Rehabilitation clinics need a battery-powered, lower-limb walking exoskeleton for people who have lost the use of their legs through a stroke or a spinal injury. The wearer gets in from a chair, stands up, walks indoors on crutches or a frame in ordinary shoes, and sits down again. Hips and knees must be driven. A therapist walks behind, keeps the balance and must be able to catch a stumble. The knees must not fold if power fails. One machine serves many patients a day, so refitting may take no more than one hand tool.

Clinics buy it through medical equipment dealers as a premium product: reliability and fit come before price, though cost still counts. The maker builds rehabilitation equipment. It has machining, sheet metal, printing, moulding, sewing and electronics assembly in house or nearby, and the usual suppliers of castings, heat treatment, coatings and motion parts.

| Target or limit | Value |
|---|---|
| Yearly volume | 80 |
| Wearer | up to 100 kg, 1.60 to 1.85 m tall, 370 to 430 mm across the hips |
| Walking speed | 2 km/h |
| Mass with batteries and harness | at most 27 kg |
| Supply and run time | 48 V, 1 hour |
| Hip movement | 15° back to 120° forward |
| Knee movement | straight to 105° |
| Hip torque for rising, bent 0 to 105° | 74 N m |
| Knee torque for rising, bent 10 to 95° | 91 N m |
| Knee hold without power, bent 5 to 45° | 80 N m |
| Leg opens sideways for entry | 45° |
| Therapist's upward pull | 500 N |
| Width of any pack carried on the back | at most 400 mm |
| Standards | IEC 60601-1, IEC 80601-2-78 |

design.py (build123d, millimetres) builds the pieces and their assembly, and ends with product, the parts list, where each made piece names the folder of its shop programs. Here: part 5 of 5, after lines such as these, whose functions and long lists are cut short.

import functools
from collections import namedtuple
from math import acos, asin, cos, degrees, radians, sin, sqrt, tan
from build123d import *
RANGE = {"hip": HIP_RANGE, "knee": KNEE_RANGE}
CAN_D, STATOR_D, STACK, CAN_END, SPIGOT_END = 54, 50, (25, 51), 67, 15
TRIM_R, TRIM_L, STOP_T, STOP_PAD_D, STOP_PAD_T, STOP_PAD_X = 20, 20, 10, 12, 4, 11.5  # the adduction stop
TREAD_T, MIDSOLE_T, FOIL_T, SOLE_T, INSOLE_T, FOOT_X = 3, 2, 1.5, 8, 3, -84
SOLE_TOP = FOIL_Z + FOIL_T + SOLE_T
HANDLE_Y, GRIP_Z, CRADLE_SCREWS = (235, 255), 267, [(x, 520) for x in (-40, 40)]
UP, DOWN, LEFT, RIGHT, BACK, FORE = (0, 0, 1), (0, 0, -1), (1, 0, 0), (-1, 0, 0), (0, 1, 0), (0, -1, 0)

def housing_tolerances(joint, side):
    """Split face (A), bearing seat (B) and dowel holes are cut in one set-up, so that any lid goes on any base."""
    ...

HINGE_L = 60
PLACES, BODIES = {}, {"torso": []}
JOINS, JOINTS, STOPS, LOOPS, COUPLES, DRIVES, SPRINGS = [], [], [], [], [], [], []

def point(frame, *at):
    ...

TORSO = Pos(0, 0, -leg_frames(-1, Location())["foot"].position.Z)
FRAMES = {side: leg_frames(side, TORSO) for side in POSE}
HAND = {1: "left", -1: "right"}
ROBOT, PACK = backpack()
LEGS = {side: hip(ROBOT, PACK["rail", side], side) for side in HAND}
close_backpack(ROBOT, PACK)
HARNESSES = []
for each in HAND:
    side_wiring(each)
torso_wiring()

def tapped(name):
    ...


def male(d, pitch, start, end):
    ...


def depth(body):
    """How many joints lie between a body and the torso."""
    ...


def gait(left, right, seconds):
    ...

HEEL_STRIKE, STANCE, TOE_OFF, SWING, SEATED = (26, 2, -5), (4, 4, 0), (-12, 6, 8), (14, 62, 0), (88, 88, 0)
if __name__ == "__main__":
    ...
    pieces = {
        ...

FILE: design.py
        "Abdominal pad": {"folder": "abdominal_pad", "material": "fabric", "finish": "#1c1d20 fabric"},
        "Torso belt": {"folder": "torso_belt", "material": "fabric", "finish": "#2e2e33 fabric"},
        "Buckle tab": {"folder": "buckle_tab", "material": "fabric", "finish": "#2e2e33 fabric"},
        "Strap tail": {"folder": "strap_tail", "material": "fabric", "finish": "#1c1d20 fabric"},
        "Seat flap": {"folder": "seat_flap", "material": "fabric", "finish": "#1c1d20 fabric"},
        "Servo board": {"folder": "servo_board", "material": "FR4", "finish": "green"},
        "Power board": {"folder": "power_board", "material": "FR4", "finish": "green"},
        "Main board": {"folder": "main_board", "material": "FR4", "finish": "green"},
        "Encoder board": {"folder": "encoder_board", "material": "FR4", "finish": "green"},
        "Foot board": {"folder": "foot_board", "material": "FR4", "finish": "green"},
        "Keypad board": {"folder": "keypad_board", "material": "FR4", "finish": "green"},
        "Ball screw": {"bought": "ball screw and nut 10 x 3, thread 132 long, cylindrical nut 24 with 3.7 turns, M18x1, 3.9 kN, static 7.2 kN", "material": "bearing steel", "finish": "bright steel", "grams": 110, "threads": male(8, 1.25, STACK[1] - 1, 57)},
        "Ball nut": {"bought": "ball screw and nut 10 x 3, thread 132 long, cylindrical nut 24 with 3.7 turns, M18x1, 3.9 kN, static 7.2 kN", "material": "bearing steel", "finish": "grey steel", "grams": 50, "threads": male(18, 1, 0, -8)},
        "Guide rail": {"bought": "wide miniature guide MGW7H, rail 136 long, 1.77 kN, static 3.14 kN", "material": "bearing steel", "finish": "ground steel", "grams": 69},
        "Guide carriage": {"bought": "wide miniature guide MGW7H, rail 136 long, 1.77 kN, static 3.14 kN", "material": "bearing steel", "finish": "ground steel", "grams": 29},
        "Motor stator": {"bought": "frameless torque motor 50 x 26, bore 26, 48 V 220 W, 0.65 N m", "material": "laminated silicon steel", "finish": "steel", "grams": 129},
        "Motor windings": {"bought": "frameless torque motor 50 x 26, bore 26, 48 V 220 W, 0.65 N m", "material": "copper, potted", "finish": "copper", "grams": 65},
        "Motor rotor": {"bought": "frameless torque motor 50 x 26, bore 26, 48 V 220 W, 0.65 N m", "material": "steel ring with neodymium magnets", "finish": "nickel", "grams": 74},
        "Brake body": {"bought": "spring-applied brake 1.5 N m, 48 V 8 W, bore 6, 46 x 25", "material": "mild steel S235", "finish": "zinc steel", "grams": 190},
        "Brake disc": {"bought": "spring-applied brake 1.5 N m, 48 V 8 W, bore 6, 46 x 25", "material": "steel hub, aluminium disc with linings", "finish": "black", "grams": 15},
        "Hip brake body": {"bought": "spring-applied brake 1.5 N m, 48 V 8 W, bore 6, 46 x 25, with latching hand release", "material": "mild steel S235", "finish": "zinc steel", "grams": 195},
        "Hip brake disc": {"bought": "spring-applied brake 1.5 N m, 48 V 8 W, bore 6, 46 x 25, with latching hand release", "material": "steel hub, aluminium disc with linings", "finish": "black", "grams": 15},
        "Thrust pair outer ring": {"bought": "angular contact ball bearing pair 708 DB, 8 x 22 x 14", "material": "bearing steel", "finish": "steel", "grams": 16},
        "Thrust pair inner ring": {"bought": "angular contact ball bearing pair 708 DB, 8 x 22 x 14", "material": "bearing steel", "finish": "steel", "grams": 8},
        "Tail bearing outer ring": {"bought": "BEARING 696"},
        "Tail bearing inner ring": {"bought": "BEARING 696"},
        "Joint bearing": {"bought": "drawn cup needle bearing HK2212, 22 x 28 x 12, static 10.5 kN", "material": "bearing steel", "finish": "steel", "grams": 15},
        "Thrust shim": {"bought": "PTFE-faced thrust washer 22 x 35 x 0.4", "material": "bronze", "finish": "bronze", "grams": 1.6},
        "Crank bearing": {"bought": "drawn cup needle bearing HK1015, 10 x 14 x 15, static 8.8 kN", "material": "bearing steel", "finish": "steel", "grams": 6},
        "Link bush": {"bought": "wrapped plain bush 8 x 10 x 4, PTFE lined", "material": "bronze", "finish": "bronze", "grams": 0.8},
        "Pivot bush": {"bought": "wrapped plain bush 10 x 12 x 20, PTFE lined", "material": "bronze", "finish": "bronze", "grams": 5},
        "Hinge bush": {"bought": "wrapped flanged bush 12 x 14 x 12, flange 20, PTFE lined", "material": "bronze", "finish": "bronze", "grams": 5},
        "Slide bush": {"bought": "wrapped plain bush 22 x 25 x 15, steel backed, PTFE lined", "material": "steel", "finish": "grey steel", "grams": 12},
        "Crank pin": {"bought": "hardened dowel pin ISO 8734 10 x 22", "material": "bearing steel", "finish": "ground steel", "grams": 13.5},
        "Hinge screw": {"bought": "shoulder screw ISO 7379 12 x 60, M10, class 12.9", "material": "steel", "finish": "blackened steel", "grams": 76, "threads": male(10, 1.5, -HINGE_L, -HINGE_L - 16)},
        "Thrust screw": {"bought": "ball-ended thrust screw M10 x 20, flattened swivel ball, 15 kN", "material": "steel", "finish": "blackened steel", "grams": 10, "threads": male(10, 1.5, 0, 1.5 - TRIM_L)},
        "Stop pad": {"bought": "hardened and ground rest pad 12 x 4", "material": "tool steel", "finish": "ground steel", "grams": 3.5},
        "Dowel 4x26": {"bought": "ISO2338 4x26"},
        "Dowel 5x26": {"bought": "ISO2338 5x26"},
        "Dowel 6x26": {"bought": "ISO2338 6x26"},
        "Dowel 10x40": {"bought": "ISO2338 10x40"},
        "Encoder magnet": {"bought": "encoder magnet 6 x 3, N35H, magnetised diametrically", "material": "neodymium", "finish": "nickel", "grams": 0.64},
        "Lock nut M8": {"bought": "ISO4035 M8"},
        "Lock nut M6": {"bought": "ISO7040 M6"},
        "Lock nut M10": {"bought": "ISO7040 M10", "finish": "blackened steel"},
        "Thin nut M6": {"bought": "ISO4035 M6"},
        "Thin nut M10": {"bought": "ISO4035 M10", "finish": "blackened steel"},
        "Panel nut": {"bought": "panel nut M16 x 1", "material": "brass", "finish": "nickel", "grams": 3, "threads": [{"male": False, "d": 16, "pitch": 1, "from": [0, 0, 0], "to": [0, 0, 3]}]},
        "Pillar M3x15": {"bought": "nickel-plated spacing pillar M3, stud 6, body 15", "material": "brass", "finish": "nickel", "grams": 3, "threads": male(3, 0.5, 0, -6)},
        "Pillar M3x60": {"bought": "nickel-plated spacing pillar M3, stud 6, body 60", "material": "brass", "finish": "nickel", "grams": 13, "threads": male(3, 0.5, 0, -6)},
        "Standoff": {"bought": "STANDOFF M3x8"},
        "Clinch nut": {"bought": "CLINCH M4"},
        "Strap collar 1.5": {"bought": "flanged collar for M4, neck 6 x 1.5, rim 14", "material": "stainless steel", "finish": "blackened steel", "grams": 1.5},
        "Strap collar 3": {"bought": "flanged collar for M4, neck 6 x 3, rim 14", "material": "stainless steel", "finish": "blackened steel", "grams": 1.5},
        "Strap collar 4": {"bought": "flanged collar for M4, neck 6 x 4, rim 14", "material": "stainless steel", "finish": "blackened steel", "grams": 1.5},
        "Board spacer": {"bought": "nylon spacer sleeve 3.2 x 6 x 3", "material": "PA6", "finish": "white plastic", "grams": 0.1},
        "Handle spacer": {"bought": "spacer sleeve 5.3 x 13 x 30", "material": "aluminium", "finish": "#2c2c30 anodised aluminium", "grams": 9},
        "Spring rod": {"bought": "ROD M6x110"},
        "Spring washer": {"bought": "hardened washer 6.4 x 25 x 3", "material": "steel", "finish": "blackened steel", "grams": 11},
        "Toe spring": {"bought": "die spring ISO 10243 25 x 38 free, extra heavy, 346 N/mm", "material": "spring steel", "finish": "#d8b820 paint", "grams": 64},
        "Heel spring": {"bought": "die spring ISO 10243 25 x 32 free, heavy, 297 N/mm", "material": "spring steel", "finish": "#b02820 paint", "grams": 46},
        "Rod end": {"bought": "female rod end M6, bore 6, eye 22", "material": "stainless steel", "finish": "bright steel", "grams": 27},
        "Plunger body": {"bought": "mini index plunger M10x1, pin 5, travel 6, thread 5.5", "material": "zinc steel", "finish": "blackened steel", "grams": 7, "threads": male(10, 1, 0, -5.5)},
        "Long plunger body": {"bought": "mini index plunger M10x1, pin 5, travel 6, thread 12", "material": "zinc steel", "finish": "blackened steel", "grams": 9, "threads": male(10, 1, 0, -12)},
        "Stout plunger body": {"bought": "mini index plunger M12x1.5, pin 7, travel 6, thread 9.5", "material": "zinc steel", "finish": "blackened steel", "grams": 11, "threads": male(12, 1.5, 0, -9.5)},
        "Plunger pin": {"bought": "mini index plunger M10x1, pin 5, travel 6, thread 5.5", "material": "hardened steel pin with a pa6 knob", "finish": "black", "grams": 6},
        "Long plunger pin": {"bought": "mini index plunger M10x1, pin 5, travel 6, thread 12", "material": "hardened steel pin with a pa6 knob", "finish": "black", "grams": 6},
        "Stout plunger pin": {"bought": "mini index plunger M12x1.5, pin 7, travel 6, thread 9.5", "material": "hardened steel pin with a pa6 knob", "finish": "black", "grams": 9},
        "Loom clip": {"bought": "moulded loom clamp for a 10 mm bundle, M4", "material": "PA6", "finish": "black plastic", "grams": 1},
        "Lead clip": {"bought": "moulded cable clamp for a 3 mm lead, M4", "material": "PA6", "finish": "black plastic", "grams": 0.6},
        "Lead grommet": {"bought": "rubber grommet 7 x 14 x 8", "material": "rubber", "finish": "black rubber", "grams": 2},
        "Hip grommet": {"bought": "split rubber grommet 8 x 14 x 8", "material": "rubber", "finish": "black rubber", "grams": 1.5},
        "Loom grommet": {"bought": "split rubber grommet 10 x 14 x 8", "material": "rubber", "finish": "black rubber", "grams": 1.3},
        "Controller socket": {"bought": "push-pull panel socket, 4 poles, M12 x 1", "material": "brass", "finish": "nickel", "grams": 8, "threads": male(12, 1, 0, -12)},
        "Controller plug": {"bought": "push-pull cable plug, 4 poles, collet for a 4 mm lead", "material": "brass", "finish": "black", "grams": 14},
        "Socket nut": {"bought": "panel nut M12 x 1", "material": "brass", "finish": "nickel", "grams": 1.4, "threads": [{"male": False, "d": 12, "pitch": 1, "from": [0, 0, 0], "to": [0, 0, 3]}]},
        "Lead bush": {"bought": "rubber cable sleeve, bore 3.8, for a 5 mm hole", "material": "rubber", "finish": "black rubber", "grams": 0.1},
        "Lead grip": {"bought": "rubber cable sleeve 2.5 x 4.5 x 8", "material": "rubber", "finish": "black rubber", "grams": 0.1},
        "Tube plug": {"bought": "flush rubber plug for a 17 mm bore", "material": "rubber", "finish": "black rubber", "grams": 2},
        "Shank cord": {"bought": "retractile PUR cord 4 x 0.08 mm2, coil 9, 150 closed, with moulded bungs and M5 socket", "material": "rubber", "finish": "black rubber", "grams": 10},
        "Upper cord bung": {"bought": "retractile PUR cord 4 x 0.08 mm2, coil 9, 150 closed, with moulded bungs and M5 socket", "material": "rubber", "finish": "black rubber", "grams": 1.6},
        "Lower cord bung": {"bought": "retractile PUR cord 4 x 0.08 mm2, coil 9, 150 closed, with moulded bungs and M5 socket", "material": "rubber", "finish": "black rubber", "grams": 0.6},
        "Coiled lead": {"bought": "retractile PUR cord 4 x 0.14 mm2, 4 across, coil 16", "material": "rubber", "finish": "black rubber", "grams": 70},
        "Sole sensor": {"bought": "force-sensing sole foil, toe and heel zones, 5 V", "material": "PET", "finish": "black plastic", "grams": 35},
        "Cell pack": {"bought": "lithium-ion battery 13S2P 18650, 48 V 5 Ah, 30 A peak, with protection board, thermistor and blade plug", "material": "steel cells", "finish": "#2868b0 plastic", "grams": 1250},
        "Battery socket": {"bought": "blind-mate blade socket with flange, 2 poles, 60 V 30 A", "material": "PBT-GF30 V0", "finish": "black plastic", "grams": 5},
        "Brake resistor": {"bought": "flat aluminium-housed brake resistor 6.8 ohm 100 W, 500 W for 5 s, with a 90 C thermal switch", "material": "aluminium", "finish": "aluminium", "grams": 90},
        "Key switch": {"bought": "surface-mount tactile switch, 5.1 square, 2.6 high, 50 mA", "material": "pa6", "finish": "black plastic", "grams": 0.2},
        "Display": {"bought": "graphic LCD module 192 x 64, I2C, 116 x 42, 5 V", "material": "glass", "finish": "#b4cca4 plastic", "grams": 55},
        "Stop button body": {"bought": "short-body emergency stop switch, M16, latching mushroom, two NC contacts", "material": "pa6", "finish": "black plastic", "grams": 10, "threads": male(16, 1, 0, -10)},
        "Stop button head": {"bought": "short-body emergency stop switch, M16, latching mushroom, two NC contacts", "material": "pa6", "finish": "red plastic", "grams": 6},
        "Power button body": {"bought": "vandal-proof on-off push switch, M16, latching, 60 V 2 A", "material": "stainless steel", "finish": "stainless steel", "grams": 14, "threads": male(16, 1, 0, -10)},
        "Power button head": {"bought": "vandal-proof on-off push switch, M16, latching, 60 V 2 A", "material": "stainless steel", "finish": "stainless steel", "grams": 2},
        "Chest buckle": {"bought": "low-profile sternum buckle for 25 mm webbing", "material": "acetal (POM)", "finish": "#48484c plastic", "grams": 8},
        "Ladder lock": {"bought": "ladder lock 25 mm, acetal", "material": "acetal (POM)", "finish": "black plastic", "grams": 6},
        "Belt buckle": {"bought": "sew-on side-release buckle for 50 mm webbing, adjustable", "material": "acetal (POM)", "finish": "black plastic", "grams": 28},
        "Strap anchor": {"bought": "screw-on anchor for 25 mm webbing, 1.5 kN", "material": "stainless steel", "finish": "blackened steel", "grams": 11},
        "Thigh hook tape": {"bought": "sew-on hook tape 38 mm, 165 long", "material": "fabric", "finish": "#1c1d20 fabric", "grams": 2},
        "Shin hook tape": {"bought": "sew-on hook tape 38 mm, 160 long", "material": "fabric", "finish": "#1c1d20 fabric", "grams": 2},
        "Ratchet buckle": {"bought": "ratchet buckle for a 19 mm ladder strap", "material": "aluminium", "finish": "#48484c paint", "grams": 18},
        "Ladder strap": {"bought": "toothed ladder strap 19 mm, sew-on, polyurethane on webbing", "material": "fabric", "finish": "black rubber", "grams": 4},
        "D ring": {"bought": "D ring 38 mm, acetal", "material": "acetal (POM)", "finish": "#48484c plastic", "grams": 3},
        "Button screw M3x10": {"bought": "ISO7380 M3x10", "finish": "blackened steel"},
        "Button screw M3x5": {"bought": "ISO7380 M3x5", "finish": "blackened steel"},
        "Button screw M3x6": {"bought": "ISO7380 M3x6", "finish": "blackened steel"},
        "Button screw M3x8": {"bought": "ISO7380 M3x8", "finish": "blackened steel"},
        "Button screw M4x10": {"bought": "ISO7380 M4x10", "finish": "blackened steel"},
        "Button screw M4x12": {"bought": "ISO7380 M4x12", "finish": "blackened steel"},
        "Button screw M4x6": {"bought": "ISO7380 M4x6", "finish": "blackened steel"},
        "Button screw M4x8": {"bought": "ISO7380 M4x8", "finish": "blackened steel"},
        "Button screw M5x12": {"bought": "ISO7380 M5x12", "finish": "blackened steel"},
        "Button screw M5x8": {"bought": "ISO7380 M5x8", "finish": "blackened steel"},
        "Cap screw M3x25": {"bought": "ISO4762 M3x25", "finish": "blackened steel"},
        "Cap screw M3x30": {"bought": "ISO4762 M3x30", "finish": "blackened steel"},
        "Cap screw M3x8": {"bought": "ISO4762 M3x8", "finish": "blackened steel"},
        "Cap screw M4x20": {"bought": "ISO4762 M4x20", "finish": "blackened steel"},
        "Cap screw M4x25": {"bought": "ISO4762 M4x25", "finish": "blackened steel"},
        "Cap screw M5x16": {"bought": "ISO4762 M5x16", "finish": "blackened steel"},
        "Cap screw M5x40": {"bought": "ISO4762 M5x40", "finish": "blackened steel"},
        "Cap screw M5x50": {"bought": "ISO4762 M5x50", "finish": "blackened steel"},
        "Cap screw M8x45": {"bought": "ISO4762 M8x45", "finish": "blackened steel"},
        "Countersunk screw M3x10": {"bought": "ISO10642 M3x10", "finish": "blackened steel"},
        "Countersunk screw M4x12": {"bought": "ISO10642 M4x12", "finish": "blackened steel"},
        "Countersunk screw M5x12": {"bought": "ISO10642 M5x12", "finish": "blackened steel"},
        "Countersunk screw M5x16": {"bought": "ISO10642 M5x16", "finish": "blackened steel"},
        "Countersunk screw M6x25": {"bought": "ISO10642 M6x25", "finish": "blackened steel"},
        "Set screw M3x10": {"bought": "ISO4026 M3x10", "finish": "blackened steel"},
        "Set screw M3x4": {"bought": "ISO4026 M3x4", "finish": "blackened steel"},
        "Set screw M5x10": {"bought": "ISO4026 M5x10", "finish": "blackened steel"},
        "Tapping screw 2.9x9.5": {"bought": "TAPPING 2.9x9.5", "finish": "blackened steel"},
    }
    for name, entry in pieces.items():
        if tapped(name):
            entry["threads"] = entry.get("threads", []) + tapped(name)

    product = {
        "name": "Lower-limb gait exoskeleton",
        "yearly": 80,
        "pieces": pieces,
        "bodies": BODIES,
        "joins": JOINS,
        "joints": sorted(JOINTS, key=lambda j: depth(j["moves"])),
        "stops": STOPS,
        "loops": LOOPS,
        "couples": COUPLES,
        "springs": SPRINGS,
        "drives": DRIVES,
        "tolerances": {f"{kind.title()} housing {half}": housing_tolerances(kind, side) for kind in RANGE for half, side in (("base", -1), ("lid", 1))},
        "harnesses": HARNESSES,
        "order": ROBOT.steps,
        "balances": True,  # wearer and therapist keep it upright
        "tools": [{"on": LEGS[side][1]["footplate"], "at": point(FRAMES[side]["foot"], side * FOOT_X, -30, SOLE_TOP), "payload_kg": 6} for side in HAND],  # a 100 kg wearer's 16 kg leg, as the mass at the sole that has its moment about the hip
        "show": [gait(HEEL_STRIKE, TOE_OFF, 0.6), gait(STANCE, SWING, 0.8), gait(TOE_OFF, HEEL_STRIKE, 0.8), gait(SWING, STANCE, 0.8),
                 gait(STANCE, STANCE, 0.6), gait(SEATED, SEATED, 1.4), gait(STANCE, STANCE, 1.2), gait((30, 16, 0), STANCE, 0.5)],
        "spec": {"grams": 27000, "volts": 48, "run_hours": 1,  # with batteries and harness
                 "loads": [{"joint": "left hip", "newton_metres": 74}, {"joint": "left knee", "newton_metres": 91},  # a 100 kg wearer rises on crutches
                           {"on": PACK["handle"], "newtons": 500, "way": list(UP), "at": point(TORSO, 0, sum(HANDLE_Y) / 2, GRIP_Z)}]},  # the therapist catches a stumble by the low bar
    }
